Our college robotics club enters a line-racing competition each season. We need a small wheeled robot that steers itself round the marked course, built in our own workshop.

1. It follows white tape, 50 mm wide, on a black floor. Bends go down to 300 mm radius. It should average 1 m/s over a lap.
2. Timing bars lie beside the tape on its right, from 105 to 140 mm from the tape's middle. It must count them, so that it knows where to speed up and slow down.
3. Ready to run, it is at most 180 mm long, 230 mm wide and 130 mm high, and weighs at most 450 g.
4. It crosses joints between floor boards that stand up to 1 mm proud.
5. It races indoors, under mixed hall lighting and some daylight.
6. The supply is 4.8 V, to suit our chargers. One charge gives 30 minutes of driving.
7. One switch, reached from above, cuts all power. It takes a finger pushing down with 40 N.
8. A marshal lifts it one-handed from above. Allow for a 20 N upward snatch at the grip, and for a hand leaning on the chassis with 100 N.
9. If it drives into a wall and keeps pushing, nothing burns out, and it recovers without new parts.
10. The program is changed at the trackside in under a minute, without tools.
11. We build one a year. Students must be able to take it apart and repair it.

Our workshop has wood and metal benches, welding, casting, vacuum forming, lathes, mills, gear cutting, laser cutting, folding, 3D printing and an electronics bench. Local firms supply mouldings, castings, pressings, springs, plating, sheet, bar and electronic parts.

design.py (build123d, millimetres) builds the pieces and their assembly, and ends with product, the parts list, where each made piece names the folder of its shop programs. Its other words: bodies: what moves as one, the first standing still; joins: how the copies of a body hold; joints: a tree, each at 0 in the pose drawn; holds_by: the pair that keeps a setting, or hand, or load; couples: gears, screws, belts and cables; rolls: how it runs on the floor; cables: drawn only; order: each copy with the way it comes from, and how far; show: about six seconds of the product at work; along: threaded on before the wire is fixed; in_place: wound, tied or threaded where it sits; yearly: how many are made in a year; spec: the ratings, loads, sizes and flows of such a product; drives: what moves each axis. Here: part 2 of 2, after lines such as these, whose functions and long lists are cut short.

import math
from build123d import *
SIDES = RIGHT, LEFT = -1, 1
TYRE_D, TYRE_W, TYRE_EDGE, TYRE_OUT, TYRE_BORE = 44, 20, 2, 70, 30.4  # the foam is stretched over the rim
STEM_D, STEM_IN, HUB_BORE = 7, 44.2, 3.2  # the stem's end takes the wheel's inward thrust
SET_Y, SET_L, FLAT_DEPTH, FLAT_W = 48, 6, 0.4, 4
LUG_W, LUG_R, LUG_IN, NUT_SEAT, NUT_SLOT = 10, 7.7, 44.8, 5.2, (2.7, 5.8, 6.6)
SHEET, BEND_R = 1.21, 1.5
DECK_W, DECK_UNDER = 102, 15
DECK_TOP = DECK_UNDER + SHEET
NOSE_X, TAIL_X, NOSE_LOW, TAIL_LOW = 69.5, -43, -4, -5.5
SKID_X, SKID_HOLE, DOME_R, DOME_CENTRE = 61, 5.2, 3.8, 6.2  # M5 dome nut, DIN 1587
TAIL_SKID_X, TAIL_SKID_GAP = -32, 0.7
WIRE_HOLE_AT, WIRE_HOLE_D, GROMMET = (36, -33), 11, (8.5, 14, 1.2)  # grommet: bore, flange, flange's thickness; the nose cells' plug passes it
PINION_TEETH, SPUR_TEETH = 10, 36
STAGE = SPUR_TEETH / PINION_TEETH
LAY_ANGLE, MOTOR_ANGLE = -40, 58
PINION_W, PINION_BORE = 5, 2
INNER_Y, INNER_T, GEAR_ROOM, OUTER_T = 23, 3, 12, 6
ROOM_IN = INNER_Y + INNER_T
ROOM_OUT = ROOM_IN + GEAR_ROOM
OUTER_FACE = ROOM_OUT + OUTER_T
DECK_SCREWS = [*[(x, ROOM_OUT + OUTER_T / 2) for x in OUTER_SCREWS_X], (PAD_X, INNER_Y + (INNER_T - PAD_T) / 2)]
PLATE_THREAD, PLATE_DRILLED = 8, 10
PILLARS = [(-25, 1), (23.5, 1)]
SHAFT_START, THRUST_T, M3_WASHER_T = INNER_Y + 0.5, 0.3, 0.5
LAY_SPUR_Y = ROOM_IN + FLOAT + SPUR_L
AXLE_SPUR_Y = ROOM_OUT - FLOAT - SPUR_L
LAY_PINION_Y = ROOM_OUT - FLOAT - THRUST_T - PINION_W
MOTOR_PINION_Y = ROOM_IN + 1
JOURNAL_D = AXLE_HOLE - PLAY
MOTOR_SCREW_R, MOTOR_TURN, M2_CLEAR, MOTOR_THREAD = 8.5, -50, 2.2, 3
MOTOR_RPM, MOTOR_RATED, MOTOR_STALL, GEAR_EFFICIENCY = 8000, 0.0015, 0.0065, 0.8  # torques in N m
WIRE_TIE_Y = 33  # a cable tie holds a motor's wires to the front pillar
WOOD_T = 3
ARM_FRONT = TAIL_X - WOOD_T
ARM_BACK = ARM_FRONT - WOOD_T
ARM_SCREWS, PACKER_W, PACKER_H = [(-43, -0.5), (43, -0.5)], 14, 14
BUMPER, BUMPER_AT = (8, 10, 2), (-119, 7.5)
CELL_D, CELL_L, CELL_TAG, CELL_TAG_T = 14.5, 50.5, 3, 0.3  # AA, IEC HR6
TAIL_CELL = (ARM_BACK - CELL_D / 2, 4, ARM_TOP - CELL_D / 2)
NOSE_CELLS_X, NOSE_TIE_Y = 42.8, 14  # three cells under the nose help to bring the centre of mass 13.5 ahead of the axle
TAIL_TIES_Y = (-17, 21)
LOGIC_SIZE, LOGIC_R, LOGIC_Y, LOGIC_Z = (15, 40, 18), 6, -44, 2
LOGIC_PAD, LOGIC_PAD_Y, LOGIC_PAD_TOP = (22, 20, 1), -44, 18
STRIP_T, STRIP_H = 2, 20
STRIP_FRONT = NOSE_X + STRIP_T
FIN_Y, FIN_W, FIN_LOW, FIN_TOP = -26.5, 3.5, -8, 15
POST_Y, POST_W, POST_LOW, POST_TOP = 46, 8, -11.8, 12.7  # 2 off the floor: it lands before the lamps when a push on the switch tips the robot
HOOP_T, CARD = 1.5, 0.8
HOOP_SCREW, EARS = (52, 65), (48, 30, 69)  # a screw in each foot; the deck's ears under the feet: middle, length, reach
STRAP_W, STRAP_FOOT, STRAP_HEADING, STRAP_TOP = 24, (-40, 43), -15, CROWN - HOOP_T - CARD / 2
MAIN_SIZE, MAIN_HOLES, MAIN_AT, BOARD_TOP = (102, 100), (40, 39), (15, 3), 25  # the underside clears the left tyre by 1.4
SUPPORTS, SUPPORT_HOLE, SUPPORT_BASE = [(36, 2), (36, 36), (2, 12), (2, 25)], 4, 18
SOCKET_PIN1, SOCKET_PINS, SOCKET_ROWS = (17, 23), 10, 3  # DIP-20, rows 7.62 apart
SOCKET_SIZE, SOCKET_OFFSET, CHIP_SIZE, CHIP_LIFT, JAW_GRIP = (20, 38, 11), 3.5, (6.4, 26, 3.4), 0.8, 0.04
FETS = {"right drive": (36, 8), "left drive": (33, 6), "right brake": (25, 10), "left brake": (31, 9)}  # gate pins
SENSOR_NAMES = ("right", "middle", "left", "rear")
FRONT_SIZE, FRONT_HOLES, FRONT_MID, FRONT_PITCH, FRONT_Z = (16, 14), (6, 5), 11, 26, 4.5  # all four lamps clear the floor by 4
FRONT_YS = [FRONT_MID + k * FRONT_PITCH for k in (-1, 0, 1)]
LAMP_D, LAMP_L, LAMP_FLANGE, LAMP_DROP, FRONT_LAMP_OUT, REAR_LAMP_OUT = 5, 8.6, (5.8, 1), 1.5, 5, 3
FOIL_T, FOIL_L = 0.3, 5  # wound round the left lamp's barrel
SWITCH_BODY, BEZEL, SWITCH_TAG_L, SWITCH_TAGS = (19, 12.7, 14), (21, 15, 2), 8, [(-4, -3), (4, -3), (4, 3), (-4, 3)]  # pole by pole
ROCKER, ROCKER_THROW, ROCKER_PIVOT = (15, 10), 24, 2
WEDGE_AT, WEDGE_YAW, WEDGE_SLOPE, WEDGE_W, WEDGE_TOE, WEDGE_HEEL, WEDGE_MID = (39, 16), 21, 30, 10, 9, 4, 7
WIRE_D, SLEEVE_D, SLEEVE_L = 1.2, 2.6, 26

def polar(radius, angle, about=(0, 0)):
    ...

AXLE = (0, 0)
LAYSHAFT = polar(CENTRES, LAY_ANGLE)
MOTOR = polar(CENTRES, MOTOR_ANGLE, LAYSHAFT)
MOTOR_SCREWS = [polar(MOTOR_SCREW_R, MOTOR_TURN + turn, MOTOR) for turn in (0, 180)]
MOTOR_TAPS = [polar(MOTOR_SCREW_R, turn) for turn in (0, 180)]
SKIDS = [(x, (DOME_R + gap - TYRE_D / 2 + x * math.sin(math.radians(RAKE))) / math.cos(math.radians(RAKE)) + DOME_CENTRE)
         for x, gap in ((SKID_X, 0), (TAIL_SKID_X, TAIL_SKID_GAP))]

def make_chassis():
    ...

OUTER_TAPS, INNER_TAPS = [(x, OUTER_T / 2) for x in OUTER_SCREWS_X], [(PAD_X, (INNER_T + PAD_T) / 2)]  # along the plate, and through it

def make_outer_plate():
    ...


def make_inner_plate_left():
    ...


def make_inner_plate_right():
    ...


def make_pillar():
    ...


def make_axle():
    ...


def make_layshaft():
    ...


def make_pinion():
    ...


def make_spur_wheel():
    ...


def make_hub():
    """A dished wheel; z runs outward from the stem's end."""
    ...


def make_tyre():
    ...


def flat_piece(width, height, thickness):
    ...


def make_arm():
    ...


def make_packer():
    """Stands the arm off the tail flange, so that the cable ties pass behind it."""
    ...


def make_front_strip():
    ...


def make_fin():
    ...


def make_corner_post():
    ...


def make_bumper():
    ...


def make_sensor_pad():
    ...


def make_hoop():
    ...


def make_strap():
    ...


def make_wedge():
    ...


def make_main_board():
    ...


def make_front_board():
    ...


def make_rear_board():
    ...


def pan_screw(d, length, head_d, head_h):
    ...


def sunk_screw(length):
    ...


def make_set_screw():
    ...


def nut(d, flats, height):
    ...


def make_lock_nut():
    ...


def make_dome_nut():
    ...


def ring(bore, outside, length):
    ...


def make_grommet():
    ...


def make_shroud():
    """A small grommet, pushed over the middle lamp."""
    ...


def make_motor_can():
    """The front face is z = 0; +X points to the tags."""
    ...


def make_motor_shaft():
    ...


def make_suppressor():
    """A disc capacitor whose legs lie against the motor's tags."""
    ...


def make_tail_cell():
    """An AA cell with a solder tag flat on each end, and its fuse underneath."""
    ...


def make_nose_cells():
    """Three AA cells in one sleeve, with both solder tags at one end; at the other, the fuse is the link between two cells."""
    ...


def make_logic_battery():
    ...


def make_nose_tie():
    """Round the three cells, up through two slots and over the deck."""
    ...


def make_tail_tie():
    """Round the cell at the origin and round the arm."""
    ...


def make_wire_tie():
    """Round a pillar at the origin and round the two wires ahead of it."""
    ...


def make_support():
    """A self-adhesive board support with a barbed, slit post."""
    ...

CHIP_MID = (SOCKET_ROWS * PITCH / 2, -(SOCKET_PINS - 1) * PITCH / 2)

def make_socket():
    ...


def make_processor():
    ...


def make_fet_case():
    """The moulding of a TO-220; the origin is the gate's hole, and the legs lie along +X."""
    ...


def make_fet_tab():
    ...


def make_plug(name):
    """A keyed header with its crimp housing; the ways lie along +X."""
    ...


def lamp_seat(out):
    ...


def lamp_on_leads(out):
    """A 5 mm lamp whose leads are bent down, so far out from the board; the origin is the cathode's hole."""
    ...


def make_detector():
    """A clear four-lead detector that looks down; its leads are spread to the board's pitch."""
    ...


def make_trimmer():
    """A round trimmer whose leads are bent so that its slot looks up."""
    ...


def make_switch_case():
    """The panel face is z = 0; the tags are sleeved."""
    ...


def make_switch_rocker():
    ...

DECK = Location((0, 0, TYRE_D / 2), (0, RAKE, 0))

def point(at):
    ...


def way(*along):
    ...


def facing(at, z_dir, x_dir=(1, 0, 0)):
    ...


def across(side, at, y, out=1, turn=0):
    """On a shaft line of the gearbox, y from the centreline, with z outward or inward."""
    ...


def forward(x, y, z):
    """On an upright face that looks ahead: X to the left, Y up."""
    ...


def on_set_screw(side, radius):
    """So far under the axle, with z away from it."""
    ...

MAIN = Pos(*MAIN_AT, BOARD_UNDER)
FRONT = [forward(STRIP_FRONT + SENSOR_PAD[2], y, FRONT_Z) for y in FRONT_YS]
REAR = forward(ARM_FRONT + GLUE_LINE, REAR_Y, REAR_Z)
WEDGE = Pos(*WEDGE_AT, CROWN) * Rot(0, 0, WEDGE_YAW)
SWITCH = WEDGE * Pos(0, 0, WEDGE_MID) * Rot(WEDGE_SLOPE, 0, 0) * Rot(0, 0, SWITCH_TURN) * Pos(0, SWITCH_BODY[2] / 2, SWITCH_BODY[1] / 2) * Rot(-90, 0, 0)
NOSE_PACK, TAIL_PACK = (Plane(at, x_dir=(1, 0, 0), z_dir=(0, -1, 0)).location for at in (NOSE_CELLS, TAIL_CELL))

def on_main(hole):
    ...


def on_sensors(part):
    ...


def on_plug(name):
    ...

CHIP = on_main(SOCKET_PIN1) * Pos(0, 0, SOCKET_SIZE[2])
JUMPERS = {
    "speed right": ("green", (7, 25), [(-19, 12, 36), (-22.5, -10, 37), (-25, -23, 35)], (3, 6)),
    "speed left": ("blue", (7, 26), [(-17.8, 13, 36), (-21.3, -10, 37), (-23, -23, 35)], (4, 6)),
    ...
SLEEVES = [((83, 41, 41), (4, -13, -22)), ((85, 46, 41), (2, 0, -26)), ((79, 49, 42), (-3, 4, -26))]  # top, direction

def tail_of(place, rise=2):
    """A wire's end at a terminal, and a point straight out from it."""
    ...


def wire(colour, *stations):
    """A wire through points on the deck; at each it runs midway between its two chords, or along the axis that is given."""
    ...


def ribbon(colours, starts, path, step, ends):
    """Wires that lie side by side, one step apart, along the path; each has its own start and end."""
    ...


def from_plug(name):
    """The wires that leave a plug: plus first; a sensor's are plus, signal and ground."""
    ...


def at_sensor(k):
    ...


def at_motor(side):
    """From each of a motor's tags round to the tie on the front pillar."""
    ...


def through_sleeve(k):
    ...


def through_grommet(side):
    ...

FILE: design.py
def harness():
    nose_tags = [tail_of(NOSE_PACK * Pos(end * CELL_D / 2, 0, (CELL_L + CELL_TAG) / 2), 1) for end in (1, -1)]
    tail_tags = [tail_of(Pos(TAIL_CELL) * Pos(0, end * (CELL_L + WIRE_D) / 2, CELL_TAG), 3) for end in (LEFT, RIGHT)]
    logic_x, logic_top = ARM_BACK - LOGIC_PAD[2] - LOGIC_SIZE[0] / 2, LOGIC_Z + LOGIC_SIZE[2] / 2
    logic_plus, logic_minus = (Pos(logic_x + dx, LOGIC_Y + LOGIC_SIZE[1] / 2 - LOGIC_R, logic_top) for dx in (-0.7, 0.7))
    arm, left = at_sensor(3), at_sensor(2)
    return [
        *ribbon(("green", "blue", "violet"), from_plug("rear sensor"),
                [(-21, 41, 42), (-25, 27, 42), (-30, -8, 39), (-33, -30, 38), (-35, -49, 28), (-36, -64, 16), (-35, -79, 9)], (1.1, 0, 0.6),
                [[*arm[0], (-33, -104, -1), (-24, -96, -3), (-22, -88, 4), (-29, -84, 8)], [*arm[1], (-36, -100, 1), (-35, -90, 5)],
                 [*arm[2], (-34, -100, -3), (-25, -94, -4), (-23, -87, 2), (-28, -83, 6)]]),
        *ribbon(("red", "orange", "green"), from_plug("right sensor"),
                [(-11, 42, 43), (1, 33, 49), (22, 26, 53), (42, 21, 49), (58, 13, 37), (73, 0, 27), (83, -9, 20), (86, -12, 12)],
                (0.5, 1.2, 0), at_sensor(0)),
        *ribbon(("white", "grey", "violet"), from_plug("middle sensor"),
                [(-6, 43, 45), (2, 36, 52), (15, 29, 57), (36, 19, 59), (56, 8, 57), (66, -2, 51), (75, -10, 44), (84, -12, 34), (88, -2, 21), (87, 9, 11)],
                (0.7, 1, 0.4), at_sensor(1)),
        *ribbon(("yellow", "green", "blue"), from_plug("left sensor"),
                [(-2, 44, 45), (4, 38, 55), (16, 32, 61), (35, 28, 62), (52, 22, 57), (62, 29, 48), (70, 37, 47)], (0, 0.8, 1),
                [[*left[0], (85, 30, 10), *through_sleeve(0), (79, 42, 47)], [*left[1], (85, 42, 8), *through_sleeve(1), (80, 45, 48)],
                 [*left[2], (84, 48, 4), (78, 55, 9), *through_sleeve(2), (77, 46, 49)]]),
        *ribbon(("red", "black"), from_plug("right motor"),
                [(24, -11, 43), (16, -21, 42), (9, -31, 37), (11, -43, 34), (17, -52, 25), (21, -54, 15), (26, -51, 9), (30, -44, 3)],
                (1.1, -0.3, 0.6), at_motor(RIGHT)),
        *ribbon(("blue", "green"), from_plug("left motor"),
                [(13, 36, 43), (18, 44, 45), (22, 53, 38), (23, 57, 25), (24, 55, 14), (27, 51, 8), (30, 44, 3)],
                (1.1, 0.3, -0.6), at_motor(LEFT)),
        *ribbon(("orange", "yellow"), from_plug("nose cells"),
                [(-5, 23, 42), (1, 3, 44), (6, -13, 45), (6, -29, 43), (-3, -41, 35), (-11, -50, 27), (-13, -48, 20), (-10, -39, 19),
                 (5, -33, 19.5)], (1, 0, 0.8),
                [[*nose_tags[0], (48, -33.5, 7), (41, -36, 7), *through_grommet(RIGHT)], [*nose_tags[1], *through_grommet(LEFT)]]),
        *ribbon(("red", "black"),
                [[*tail_tags[0], (-53, 29, 22), (-46, 25, 31), (-37, 20, 39)], [*tail_tags[1], (-57, -17, 20), (-54, -4, 27), (-46, 10, 34), (-37, 21, 42)]],
                [(-22, 19, 46), (0, 15, 47), (24, 14, 47), (43, 20, 43)], (0, 1.25, 0), from_plug("tail cell")),
        *ribbon(("red", "black"),
                [[*tail_of(logic_plus), (-58, -24, 23), (-57, -15, 32), (-52, -5, 42), (-40, 8, 48)],
                 [*tail_of(logic_minus), (-51, -22, 22), (-44, -10, 29), (-38, 1, 37), (-30, 14, 47)]],
                [(-14, 22, 50), (8, 23, 50), (21, 26, 47)], (0, 1.25, 0), from_plug("logic battery")),
        *ribbon(("red", "red", "orange", "orange"), [tail_of(SWITCH * Pos(*at, -SWITCH_BODY[2] - SWITCH_TAG_L) * Rot(180, 0, 0), 1) for at in SWITCH_TAGS],
                [(25, -6, 72), (25, -5, 64), (34, -4, 57), (45, -3.5, 50)], (0, 1.25, 0), from_plug("switch")),
        *[wire(colour, *tail_of(on_main(first)), *path, *tail_of(on_main(last))[::-1]) for colour, first, path, last in JUMPERS.values()],
    ]


if __name__ == "__main__":
    outer_plate, pillar, axle, layshaft = make_outer_plate(), make_pillar(), make_axle(), make_layshaft()
    pinion, spur_wheel, hub, tyre = make_pinion(), make_spur_wheel(), make_hub(), make_tyre()
    motor_can, motor_shaft, suppressor = make_motor_can(), make_motor_shaft(), make_suppressor()
    m2_screw, m3_screw, arm_screw, pillar_screw = pan_screw(2, 5, 4, 1.6), pan_screw(3, 8, 5.6, 2.4), sunk_screw(12), sunk_screw(8)
    m3_washer, thrust_washer, m3_nut, m5_nut = ring(3.2, 7, M3_WASHER_T), ring(2.2, 5, THRUST_T), nut(3, 5.5, 2.4), nut(5, 8, 2.5)
    set_screw, lock_nut, dome_nut = make_set_screw(), make_lock_nut(), make_dome_nut()
    cell_plug, motor_plug, sensor_plug = make_plug("tail cell"), make_plug("right motor"), make_plug("rear sensor")
    packer, support, nose_tie, tail_tie, wire_tie = make_packer(), make_support(), make_nose_tie(), make_tail_tie(), make_wire_tie()
    fet_case, fet_tab, front_board, sensor_pad = make_fet_case(), make_fet_tab(), make_front_board(), make_sensor_pad()
    lamp, detector, trimmer, sleeve = lamp_on_leads(FRONT_LAMP_OUT), make_detector(), make_trimmer(), ring(WIRE_D + 0.2, SLEEVE_D, SLEEVE_L)
    gap = 180 + 180 / SPUR_TEETH  # a spur wheel shows a gap to its pinion's tooth
    assembly = Compound(children=[
        DECK * make_chassis(),  # Chassis-1
        *[facing((0, y, 0), (0, -1, 0)) * outer_plate for y in (-ROOM_OUT, OUTER_FACE)],  # Outer plate
        facing((0, -INNER_Y, 0), (0, -1, 0)) * make_inner_plate_right(),  # Inner plate right-1
        facing((0, ROOM_IN, 0), (0, -1, 0)) * make_inner_plate_left(),  # Inner plate left-1
        *[across(side, at, ROOM_IN) * pillar for side in SIDES for at in PILLARS],  # Pillar
        *[across(side, at, INNER_Y, -1) * pillar_screw for side in SIDES for at in PILLARS],  # Countersunk screw
        *[across(side, at, OUTER_FACE) * m3_washer for side in SIDES for at in PILLARS],  # Plate washer
        *[across(side, at, OUTER_FACE + M3_WASHER_T) * m3_screw for side in SIDES for at in PILLARS],  # Plate screw
        *[DECK * Pos(x, side * y, DECK_TOP) * m3_washer for side in SIDES for x, y in DECK_SCREWS],  # Wave washer
        *[DECK * Pos(x, side * y, DECK_TOP + M3_WASHER_T) * m3_screw for side in SIDES for x, y in DECK_SCREWS],  # Deck screw
        *[across(side, MOTOR, INNER_Y, 1, MOTOR_TURN) * motor_can for side in SIDES],  # Motor can
        *[across(side, MOTOR, INNER_Y) * motor_shaft for side in SIDES],  # Motor shaft
        *[across(side, MOTOR, INNER_Y, 1, MOTOR_TURN) * suppressor for side in SIDES],  # Suppressor
        *[facing((PILLARS[1][0], side * WIRE_TIE_Y, PILLARS[1][1]), (0, -1, 0)) * wire_tie for side in SIDES],  # Wire tie
        *[across(side, at, ROOM_IN) * m2_screw for side in SIDES for at in MOTOR_SCREWS],  # Motor screw
        *[across(side, MOTOR, MOTOR_PINION_Y + PINION_W, -1, MOTOR_ANGLE + 180) * pinion for side in SIDES],  # Pinion
        *[across(side, LAYSHAFT, LAY_PINION_Y + PINION_W, -1, LAY_ANGLE + 180) * pinion for side in SIDES],  # Pinion
        *[across(side, LAYSHAFT, LAY_SPUR_Y, -1, MOTOR_ANGLE + 180 + gap) * spur_wheel for side in SIDES],  # Spur wheel
        *[across(side, AXLE, AXLE_SPUR_Y, 1, LAY_ANGLE + 180 + gap) * spur_wheel for side in SIDES],  # Spur wheel
        *[across(side, LAYSHAFT, SHAFT_START) * layshaft for side in SIDES],  # Layshaft
        *[across(side, LAYSHAFT, LAY_PINION_Y + PINION_W) * thrust_washer for side in SIDES],  # Thrust washer
        *[across(side, AXLE, SHAFT_START, 1, -90) * axle for side in SIDES],  # Axle
        *[across(side, AXLE, STEM_IN, 1, -90) * hub for side in SIDES],  # Hub
        *[on_set_screw(side, NUT_SEAT - 2.4) * m3_nut for side in SIDES],  # Hub nut
        *[on_set_screw(side, JOURNAL_D / 2 - FLAT_DEPTH + SET_L) * set_screw for side in SIDES],  # Set screw
        *[across(side, AXLE, TYRE_OUT - TYRE_W) * tyre for side in SIDES],  # Tyre
        DECK * Pos(SKID_X, 0, DECK_TOP) * pan_screw(5, 25, 9.5, 3.7),  # Skid screw-1
        DECK * Pos(TAIL_SKID_X, 0, DECK_TOP) * pan_screw(5, 35, 9.5, 3.7),  # Tail skid screw-1
        *[DECK * Pos(x, 0, z) * m5_nut for x, face in SKIDS for z in (DECK_UNDER - 2.5, face)],  # Skid nut
        *[facing((x, 0, face), (0, 0, -1)) * dome_nut for x, face in SKIDS],  # Dome nut
        DECK * forward(ARM_BACK, 0, 0) * make_arm(),  # Arm-1
        DECK * forward(ARM_BACK - BUMPER[2], *BUMPER_AT) * make_bumper(),  # Bumper-1
        *[DECK * forward(ARM_FRONT, *at) * packer for at in ARM_SCREWS],  # Packer
        *[facing((ARM_BACK, *at), (-1, 0, 0), (0, 1, 0)) * arm_screw for at in ARM_SCREWS],  # Arm screw
        *[DECK * forward(TAIL_X + SHEET, *at) * lock_nut for at in ARM_SCREWS],  # Arm nut
        DECK * Pos(*WIRE_HOLE_AT, DECK_UNDER + SHEET / 2) * make_grommet(),  # Grommet-1
        DECK * NOSE_PACK * make_nose_cells(),  # Nose cells-1
        DECK * TAIL_PACK * make_tail_cell(),  # Tail cell-1
        *[DECK * TAIL_PACK * Pos(0, 0, TAIL_CELL[1] - y) * tail_tie for y in TAIL_TIES_Y],  # Tail tie
        *[DECK * NOSE_PACK * Pos(0, 0, side * NOSE_TIE_Y) * nose_tie for side in SIDES],  # Nose tie
        DECK * forward(ARM_BACK - LOGIC_PAD[2], LOGIC_PAD_Y, LOGIC_PAD_TOP - LOGIC_PAD[1] / 2) * flat_piece(*LOGIC_PAD),  # Battery pad-1
        DECK * Pos(ARM_BACK - LOGIC_PAD[2] - LOGIC_SIZE[0] / 2, LOGIC_Y, LOGIC_Z) * make_logic_battery(),  # Logic battery-1
        *[DECK * on_main(hole) * Pos(0, 0, DECK_TOP - BOARD_TOP) * support for hole in SUPPORTS],  # Board support
        DECK * MAIN * make_main_board(),  # Main board-1
        DECK * on_main(SOCKET_PIN1) * make_socket(),  # Socket-1
        DECK * CHIP * make_processor(),  # Processor-1
        DECK * CHIP * Pos(*CHIP_MID, CHIP_LIFT + CHIP_SIZE[2]) * flat_piece(5.8, 16, 0.2),  # Label-1
        *[DECK * on_main(hole) * Rot(0, 0, 90) * fet_case for name, hole in FETS.items() if "drive" in name],  # Drive FET
        *[DECK * on_main(hole) * Rot(0, 0, 90) * fet_tab for name, hole in FETS.items() if "drive" in name],  # Drive FET tab
        *[DECK * on_main(hole) * Rot(0, 0, 90) * fet_case for name, hole in FETS.items() if "brake" in name],  # Brake FET
        *[DECK * on_main(hole) * Rot(0, 0, 90) * fet_tab for name, hole in FETS.items() if "brake" in name],  # Brake FET tab
        DECK * on_plug("switch") * make_plug("switch"),  # Switch plug-1
        DECK * on_plug("logic battery") * make_plug("logic battery"),  # Logic plug-1
        *[DECK * on_plug(name) * cell_plug for name in ("tail cell", "nose cells")],  # Cell plug
        *[DECK * on_plug(name) * motor_plug for name in ("right motor", "left motor")],  # Motor plug
        *[DECK * on_plug(f"{name} sensor") * sensor_plug for name in SENSOR_NAMES],  # Sensor plug
        DECK * forward(NOSE_X, 0, NOSE_LOW + STRIP_H / 2) * make_front_strip(),  # Front strip-1
        DECK * forward(STRIP_FRONT, FIN_Y, (FIN_LOW + FIN_TOP) / 2) * make_fin(),  # Fin-1
        DECK * forward(NOSE_X - SHEET - WOOD_T, POST_Y, (POST_LOW + POST_TOP) / 2) * make_corner_post(),  # Corner post-1
        *[DECK * forward(STRIP_FRONT, y, FRONT_Z) * sensor_pad for y in FRONT_YS],  # Sensor pad
        *[DECK * board * front_board for board in FRONT],  # Front sensor board
        DECK * REAR * make_rear_board(),  # Rear sensor board-1
        *[place * lamp for place in on_sensors("lamp")[:-1]],  # Front lamp
        on_sensors("lamp")[-1] * lamp_on_leads(REAR_LAMP_OUT),  # Rear lamp-1
        *[place * detector for place in on_sensors("detector")],  # Detector
        *[place * trimmer for place in on_sensors("trimmer")],  # Trimmer
        on_sensors("lamp")[1] * lamp_seat(FRONT_LAMP_OUT) * Pos(0, 0, LAMP_FLANGE[1]) * make_shroud(),  # Shroud-1
        on_sensors("lamp")[2] * lamp_seat(FRONT_LAMP_OUT) * Pos(0, 0, LAMP_FLANGE[1]) * ring(LAMP_D, LAMP_D + 2 * FOIL_T, FOIL_L),  # Foil-1
        *[DECK * Plane(top, z_dir=along).location * sleeve for top, along in SLEEVES],  # Sleeve
        DECK * make_hoop(),  # Hoop-1
        *[DECK * Pos(HOOP_SCREW[0], side * HOOP_SCREW[1], DECK_TOP + HOOP_T) * m3_screw for side in SIDES],  # Hoop screw
        *[facing((HOOP_SCREW[0], side * HOOP_SCREW[1], DECK_UNDER), (0, 0, -1)) * lock_nut for side in SIDES],  # Hoop nut
        DECK * Pos(*STRAP_FOOT) * Rot(0, 0, STRAP_HEADING) * make_strap(),  # Strap-1
        DECK * WEDGE * forward(-WEDGE_W / 2, 0, 0) * make_wedge(),  # Wedge-1
        DECK * SWITCH * make_switch_case(),  # Switch case-1
        DECK * SWITCH * Rot(0, ROCKER_THROW / 2, 0) * make_switch_rocker(),  # Switch rocker-1
    ])

MOTOR_NAME = "DC motor 310 size 4.8 V 8000 rpm 1.2 A stall, knurled shaft"
SWITCH_NAME = "rocker switch 21 x 15 double pole 6 A"
DRIVE_FET = "N-channel MOSFET NDP6030L TO-220 30 V 52 A"
BRAKE_FET = "P-channel MOSFET NDP6020P TO-220 20 V 24 A"
NYLON = {"finish": "#e8e4d8 plastic", "material": "PA6"}  # the skids' screws and nuts


def made(folder, material, finish, **more):
    return {"folder": folder, "material": material, "finish": finish, **more}


def bought(name, finish, material, grams, **more):
    return {"bought": name, "finish": finish, "material": material, "grams": grams, **more}


def tapped(d, pitch, start, end):
    return {"male": False, "d": d, "pitch": pitch, "from": start, "to": end}


def edge_taps(taps):
    return [tapped(3, 0.5, [x, DECK_UNDER, z], [x, DECK_UNDER - PLATE_THREAD, z]) for x, z in taps]


DRIVES = [("right", RIGHT, 1), ("left", LEFT, 2)]
SENSOR_KITS = {f"{end} sensor board-{n}": [f"{end} lamp-{n}", f"Detector-{k}", f"Trimmer-{k}"]
               for k, (end, n) in enumerate((("Front", 1), ("Front", 2), ("Front", 3), ("Rear", 1)), 1)}
UP, DOWN, AHEAD, BEHIND = (0, 0, 1), (0, 0, -1), (1, 0, 0), (-1, 0, 0)


def copies(piece, count):
    return [f"{piece}-{k + 1}" for k in range(count)]


PLUG_COPIES = ["Switch plug-1", "Logic plug-1", *copies("Cell plug", 2), *copies("Motor plug", 2), *copies("Sensor plug", 4)]


def put(what, source=None, travel=30):
    step = {"put": [what] if isinstance(what, str) else what}
    return {**step, "from": way(*source), "travel": travel} if source else step


def drive_groups(name, side, n):
    """One side's shafts, gearbox and wheel, each built aside."""
    outside, inside = (0, side, 0), (0, -side, 0)

    def pair(piece):
        return [f"{piece}-{2 * n - 1}", f"{piece}-{2 * n}"]

    return [
        {"group": f"{name} motor", "steps": [put([f"Motor can-{n}", f"Motor shaft-{n}"]), put(f"Pinion-{n}", outside), put(f"Suppressor-{n}", inside)]},
        {"group": f"{name} layshaft", "steps": [put(f"Layshaft-{n}"), put(f"Spur wheel-{n}", inside), put(f"Pinion-{n + 2}", outside)]},
        {"group": f"{name} axle", "steps": [put(f"Axle-{n}"), put(f"Spur wheel-{n + 2}", outside)]},
        {"group": f"{name} gearbox", "steps": [
            put(f"Inner plate {name}-1"), put(pair("Pillar"), outside), put(pair("Countersunk screw"), inside),
            put(f"@{name} motor", inside), put(pair("Motor screw"), outside), put(f"@{name} layshaft", outside), put(f"@{name} axle", outside),
            put(f"Thrust washer-{n}", outside), put(f"Outer plate-{n}", outside), put(pair("Plate washer"), outside), put(pair("Plate screw"), outside),
            {"put": [f"Wire tie-{n}"], "in_place": "tied"}]},
        {"group": f"{name} wheel", "steps": [put(f"Hub-{n}"), put(f"Tyre-{n}", outside), put(f"Hub nut-{n}", inside, 10)]},
    ]


product = {
    "name": "Line racer",
    "yearly": 1,
    "pieces": {
        "Chassis": made("chassis", "aluminium 5052-H32", "aluminium"),
        "Outer plate": made("outer_plate", "acetal (POM)", "black plastic", threads=edge_taps(OUTER_TAPS)),
        "Inner plate right": made("inner_plate_right", "acetal (POM)", "black plastic", threads=edge_taps((x, INNER_T - z) for x, z in INNER_TAPS)),
        "Inner plate left": made("inner_plate_left", "acetal (POM)", "black plastic", threads=edge_taps(INNER_TAPS)),
        "Pillar": made("pillar", "aluminium 6061-T6", "aluminium"),
        "Axle": made("axle", "alloy steel 42CrMo4", "steel"),  # from bar that is sold quenched and tempered; oiled
        "Layshaft": made("layshaft", "stainless steel 303", "stainless steel"),
        "Pinion": made("pinion", "acetal (POM)", "white plastic"),
        "Spur wheel": made("spur_wheel", "PA6", "white plastic"),
        "Hub": made("hub", "PA12", "white plastic"),
        "Arm": made("arm", "spruce", "#cdbba2 spruce"),
        "Packer": made("packer", "spruce", "spruce"),
        "Fin": made("fin", "spruce", "spruce"),
        "Corner post": made("corner_post", "spruce", "spruce"),
        "Wedge": made("wedge", "spruce", "spruce"),
        "Front strip": made("front_strip", "card", "#d4ee55 card"),
        "Hoop": made("hoop", "aluminium 5052-H32", "aluminium"),
        "Strap": made("strap", "card", "white card", flexible=True),
        "Sensor pad": made("sensor_pad", "foam", "#d8d4c0 foam"),
        "Bumper": made("bumper", "foam", "#d8c860 foam"),
        "Main board": made("main_board", "FR4", "#d2a063 plastic"),
        "Front sensor board": made("front_board", "FR4", "#b4601e plastic"),
        "Rear sensor board": made("rear_board", "FR4", "#b4601e plastic"),
        # The tyres are a radio-controlled car's. Once glued, they are sanded true on their hubs, both to the same diameter.
        "Tyre": bought("foam tyre for model cars 44 x 20, for a 31 rim", "#262626 foam", "foam", 3),
        "Shroud": bought("open grommet for a 6.4 mm hole, bore 4.5", "black rubber", "rubber", 0.3),
        "Foil": bought("self-adhesive aluminium foil tape, 5 wide", "aluminium", "aluminium", 0.05),
        "Motor can": bought(MOTOR_NAME, "zinc steel", "steel", 23.3, threads=[tapped(2, 0.4, [*at, 0], [*at, -MOTOR_THREAD]) for at in MOTOR_TAPS]),
        "Motor shaft": bought(MOTOR_NAME, "steel", "steel", 0.7),
        "Suppressor": bought("ceramic disc capacitor 100 nF 50 V", "#c8781e plastic", "ceramic", 0.2),
        "Nose cells": bought("NiCd battery pack 3 x AA in a triangle 3.6 V 600 mAh with PTC strap fuse 1.2 A and solder tags", "black plastic", "steel", 66),
        "Tail cell": bought("NiCd cell AA 1.2 V 600 mAh with PTC strap fuse 1.2 A and solder tags", "#e0560f plastic", "steel", 22),
        "Sleeve": bought("heat-shrink sleeve 2.4 x 26", "#eeeadc plastic", "PVC", 0.1),
        "Logic battery": bought("NiCd battery stack 4.8 V 150 mAh, sleeved, with leads", "black plastic", "steel", 20),
        "Tail tie": bought("cable tie 2.5 x 100", "black plastic", "PA6", 0.3, flexible=True),
        "Nose tie": bought("cable tie 2.5 x 140", "black plastic", "PA6", 0.35, flexible=True),
        "Wire tie": bought("cable tie 2.5 x 100", "black plastic", "PA6", 0.15, flexible=True),
        "Grommet": bought("open grommet for an 11 mm hole in 1.2 mm sheet, bore 8.5", "black rubber", "rubber", 0.3),
        "Battery pad": bought("self-adhesive hook-and-loop pad 22 x 20", "#b5b583 felt", "PA6", 0.3),
        "Board support": bought("self-adhesive snap-in board support, 4 mm hole", "#dcd8cc plastic", "PA6", 0.8),
        "Socket": bought("zero-force socket DIP-20", "black plastic", "PBT-GF30", 7),
        "Processor": bought("microcontroller AT89C1051 DIP-20", "#2b2b2d plastic", "epoxy", 1.4),
        "Label": bought("self-adhesive paper label 6 x 16", "white card", "card", 0.02),
        "Drive FET": bought(DRIVE_FET, "#3a3a3d plastic", "epoxy", 0.7),
        "Drive FET tab": bought(DRIVE_FET, "tin", "copper", 1.3),
        "Brake FET": bought(BRAKE_FET, "#3a3a3d plastic", "epoxy", 0.7),
        "Brake FET tab": bought(BRAKE_FET, "tin", "copper", 1.3),
        "Switch plug": bought("keyed header and plug KK 254, 4 ways, 4 A", "white plastic", "PA6", 1),
        "Logic plug": bought("keyed header and plug KK 254, 2 ways, 4 A", "white plastic", "PA6", 0.5),
        "Cell plug": bought("keyed header and plug JST EH, 2 ways, 3 A", "#a82a1e plastic", "PA6", 0.25),
        "Motor plug": bought("keyed header and plug JST XH, 2 ways, 3 A", "black plastic", "PA6", 0.4),
        "Sensor plug": bought("keyed header and plug JST EH, 3 ways, 3 A", "white plastic", "PA6", 0.35),
        **{name: bought("LED 5 mm red, clear lens, 50 mA", "clear", "epoxy", 0.3) for name in ("Front lamp", "Rear lamp")},
        "Detector": bought("modulated-light detector S6986, clear case, 4 leads, 4.5 to 16 V", "clear", "epoxy", 0.2),
        "Trimmer": bought("round trimmer potentiometer 470 ohm 0.5 W", "#143c96 plastic", "PBT-GF30", 0.4),
        "Switch case": bought(SWITCH_NAME, "black plastic", "PA6", 4.5),
        "Switch rocker": bought(SWITCH_NAME, "black plastic", "PA6", 0.8),
        # The screws in pillars, motors and hubs get a drop of medium thread lock; wave washers keep the deck screws tight as the acetal settles.
        "Countersunk screw": {"bought": "ISO10642 M3x8"},
        "Plate screw": {"bought": "ISO7045 M3x8"},
        "Deck screw": {"bought": "ISO7045 M3x8"},
        "Motor screw": {"bought": "ISO7045 M2x5"},
        "Arm screw": {"bought": "ISO10642 M3x12"},
        "Hoop screw": {"bought": "ISO7045 M3x8"},
        "Set screw": {"bought": "ISO4026 M3x6"},
        "Skid screw": {"bought": "ISO7045 M5x25", **NYLON},
        "Tail skid screw": {"bought": "ISO7045 M5x35", **NYLON},
        "Plate washer": {"bought": "ISO7089 M3"},
        "Wave washer": {"bought": "DIN137 M3"},
        "Thrust washer": {"bought": "NYLON M2"},
        "Arm nut": {"bought": "ISO10511 M3"},
        "Hoop nut": {"bought": "ISO10511 M3"},
        "Hub nut": {"bought": "ISO4032 M3"},
        "Skid nut": {"bought": "ISO4035 M5", **NYLON},
        "Dome nut": {"bought": "DIN1587 M5", **NYLON},
    },
    "bodies": {
        "frame": ["Chassis-1"],
        **{f"{name} wheel": [f"Axle-{n}", f"Spur wheel-{n + 2}", f"Hub-{n}", f"Hub nut-{n}", f"Set screw-{n}", f"Tyre-{n}"] for name, _, n in DRIVES},
        **{f"{name} layshaft": [f"Layshaft-{n}", f"Spur wheel-{n}", f"Pinion-{n + 2}", f"Thrust washer-{n}"] for name, _, n in DRIVES},
        **{f"{name} rotor": [f"Motor shaft-{n}", f"Pinion-{n}"] for name, _, n in DRIVES},
        "rocker": ["Switch rocker-1"],
    },
    "joins": [
        *[[f"{piece}-{k}", f"{shaft}-{n}", "press"] for _, _, n in DRIVES for piece, k, shaft in (
            ("Pinion", n, "Motor shaft"), ("Pinion", n + 2, "Layshaft"), ("Spur wheel", n, "Layshaft"), ("Spur wheel", n + 2, "Axle"))],
        *[[f"Tyre-{n}", f"Hub-{n}", "glue"] for _, _, n in DRIVES],  # contact cement
        *[[f"Suppressor-{n}", f"Motor can-{n}", "solder"] for _, _, n in DRIVES],
        *[[tie, held, "tie"] for tie in copies("Tail tie", 2) for held in ("Tail cell-1", "Arm-1")],
        *[[tie, held, "tie"] for tie in copies("Nose tie", 2) for held in ("Nose cells-1", "Chassis-1")],
        *[["Battery pad-1", other, "glue"] for other in ("Arm-1", "Logic battery-1")],  # hook and loop: it parts to change the battery
        *[[f"Wire tie-{n}", f"Pillar-{2 * n}", "tie"] for _, _, n in DRIVES],
        ["Grommet-1", "Chassis-1", "snap"],
        *[[post, "Chassis-1", "glue"] for post in copies("Board support", 4)],
        *[["Main board-1", post, "snap"] for post in copies("Board support", 4)],
        *[[part, "Main board-1", "solder"] for part in ("Socket-1", *PLUG_COPIES, *copies("Drive FET", 2), *copies("Brake FET", 2))],
        ["Processor-1", "Socket-1", "press"],  # the socket's lever clamps the legs
        ["Label-1", "Processor-1", "glue"],
        *[[part, board, "solder"] for board, parts in SENSOR_KITS.items() for part in parts],
        ["Shroud-1", "Front lamp-2", "press"],
        ["Foil-1", "Front lamp-3", "glue"],
        ["Front strip-1", "Chassis-1", "glue"],
        ["Fin-1", "Front strip-1", "glue"],
        ["Corner post-1", "Chassis-1", "glue"],
        *[[f"Sensor pad-{n}", other, "glue"] for n in (1, 2, 3) for other in ("Front strip-1", f"Front sensor board-{n}")],
        *[[part, "Arm-1", "glue"] for part in ("Rear sensor board-1", "Bumper-1")],
        *[["Strap-1", other, "glue"] for other in ("Hoop-1", "Main board-1")],  # double-sided tape, which peels off to free the board
        *[["Wedge-1", other, "glue"] for other in ("Hoop-1", "Switch case-1")],
    ],
    "joints": [
        *[{"name": f"{name} {body}", "type": "hinge", "on": "frame", "moves": f"{name} {body}", "at": point((at[0], side * ROOM_OUT, at[1])), "axis": [0, 1, 0]}
          for name, side, _ in DRIVES for body, at in (("wheel", AXLE), ("layshaft", LAYSHAFT), ("rotor", MOTOR))],
        {"name": "switch", "type": "hinge", "on": "frame", "moves": "rocker", "at": point(SWITCH.position),
         "axis": way(*((SWITCH * Pos(0, 1, 0)).position - SWITCH.position)), "range": [-ROCKER_THROW, 0], "holds_by": ["Switch case-1", "Switch rocker-1"]},
    ],
    "couples": [
        *[{"follows": f"{name} layshaft", "drive": f"{name} wheel", "ratio": -STAGE, "between": [f"Pinion-{n + 2}", f"Spur wheel-{n + 2}"]}
          for name, _, n in DRIVES],
        *[{"follows": f"{name} rotor", "drive": f"{name} layshaft", "ratio": -STAGE, "between": [f"Pinion-{n}", f"Spur wheel-{n}"]}
          for name, _, n in DRIVES],
    ],
    "drives": [{"joint": f"{name} wheel", "by": [f"Motor can-{n}", f"Motor shaft-{n}"], "rated": MOTOR_RATED * STAGE ** 2 * GEAR_EFFICIENCY,
                "peak": MOTOR_STALL * STAGE ** 2 * GEAR_EFFICIENCY, "speed": MOTOR_RPM * 6 / STAGE ** 2} for name, _, n in DRIVES],
    "rolls": {"along": [1, 0, 0], "wheels": [[f"{name} wheel", f"Tyre-{n}"] for name, _, n in DRIVES]},
    # Motor rail: 4.8 V, 0.6 A running and 2.4 A at most, from the tail cell and the nose cells in series (red, black; orange, yellow).
    # Each of the two has its fuse at the cells, ahead of its leads: it holds 1.2 A and trips by 2.7 A.
    # Each motor has a fuse of its own, F2 and F3: it holds 0.4 A, and trips by 0.8 A; a stalled motor draws 0.95 A through the fuses.
    # Logic rail: 4.8 V, 0.1 A, from the logic battery (red, black); fuse F1, 0.5 A. All fuses reset by themselves, and guard the charging header too.
    # The grounds meet at one point of the main board. Every lead is soldered to its part on the bench, and ends in a keyed plug on that board.
    # Stop: the rocker switch breaks both rails, through the four wires to the switch plug. Wires of 0.25 mm2 bear 3 A.
    # Right motor: drive FET 1 and brake FET 1, by the red and black pair. Left motor: drive FET 2 and brake FET 2, by the blue and green pair.
    # Speed: one half of the comparator weighs each armature voltage against a share of a 4.1 V reference, and reports to P3.0 and P3.1.
    # Sensors, three wires each: rear to P3.2 (green, blue, violet), left to P3.3 (yellow, green, blue),
    # middle to P3.4 (white, grey, violet), right to P3.5 (red, orange, green).
    "cables": harness(),
    "order": [
        *[step for drive in DRIVES for step in drive_groups(*drive)],
        {"group": "controller", "steps": [
            put("Main board-1"), put("Socket-1", UP), put(PLUG_COPIES, UP),
            *[put([f"{kind} FET-{n}", f"{kind} FET tab-{n}"], UP) for kind in ("Drive", "Brake") for n in (1, 2)],
            put("Processor-1", UP), put("Label-1", UP)]},
        *[{"group": f"sensor {k + 1}", "steps": [put(board), *[put(part, AHEAD) for part in parts]]}
          for k, (board, parts) in enumerate(SENSOR_KITS.items())],
        put("Chassis-1"), put("Grommet-1", UP, 10),
        put(["Skid screw-1", "Tail skid screw-1"], UP, 40), put(["Skid nut-1", "Skid nut-3"], DOWN, 40), put(["Skid nut-2", "Skid nut-4"], DOWN),
        put(copies("Dome nut", 2), DOWN),
        put("Nose cells-1", (0, RIGHT, 0), 80), {"put": copies("Nose tie", 2), "in_place": "tied"},
        put(copies("Packer", 2), BEHIND), put("Arm-1", BEHIND), put(copies("Arm screw", 2), BEHIND),
        put(copies("Arm nut", 2), AHEAD, 8),
        *[put(f"@{name} gearbox", DOWN, 40) for name, _, _ in DRIVES], put(copies("Wave washer", 6), UP, 10), put(copies("Deck screw", 6), UP),
        put("Tail cell-1", BEHIND), {"put": copies("Tail tie", 2), "in_place": "tied"},
        put(["Battery pad-1", "Bumper-1"], BEHIND), put("Logic battery-1", BEHIND),
        *[put(f"@{name} wheel", (0, side, 0)) for name, side, _ in DRIVES], put(copies("Set screw", 2), DOWN, 20),
        put(copies("Board support", 4), UP), put("@controller", UP),
        put("Front strip-1", AHEAD), put("Fin-1", AHEAD), put("Corner post-1", DOWN), put(copies("Sensor pad", 3), AHEAD),
        *[put(f"@sensor {k + 1}", AHEAD) for k in range(len(SENSOR_KITS))], put(["Shroud-1", "Foil-1"], DOWN, 12),
        # Motors, sensors and batteries are plugged in while the board lies open; hoop and strap then go over their wires.
        put("Hoop-1", UP, 70), put(copies("Hoop screw", 2), UP), put(copies("Hoop nut", 2), DOWN), put("Strap-1", (*polar(-1, STRAP_HEADING), 0), 90),
        put("Wedge-1", UP), put(["Switch case-1", "Switch rocker-1"], UP),
        put(copies("Sleeve", 3), AHEAD),  # they are threaded on their wires before these are soldered
    ],
    "show": [
        {"move": {"switch": -ROCKER_THROW}, "seconds": 0.6},
        {"light": True, "seconds": 0.4},
        {"move": {"roll": 180}, "seconds": 1.8},
        {"move": {"roll": 220}, "seconds": 1.2},
        {"move": {"roll": 420}, "seconds": 2},
    ],
    "spec": {"grams": 346, "volts": 4.8,
             "loads": [{"on": "Switch case-1", "newtons": 40, "way": DOWN}, {"on": "Hoop-1", "newtons": 20, "way": UP},  # a finger; a snatch at the handle
                       {"on": "Chassis-1", "newtons": 100, "way": DOWN}]},  # a hand leans on it
}
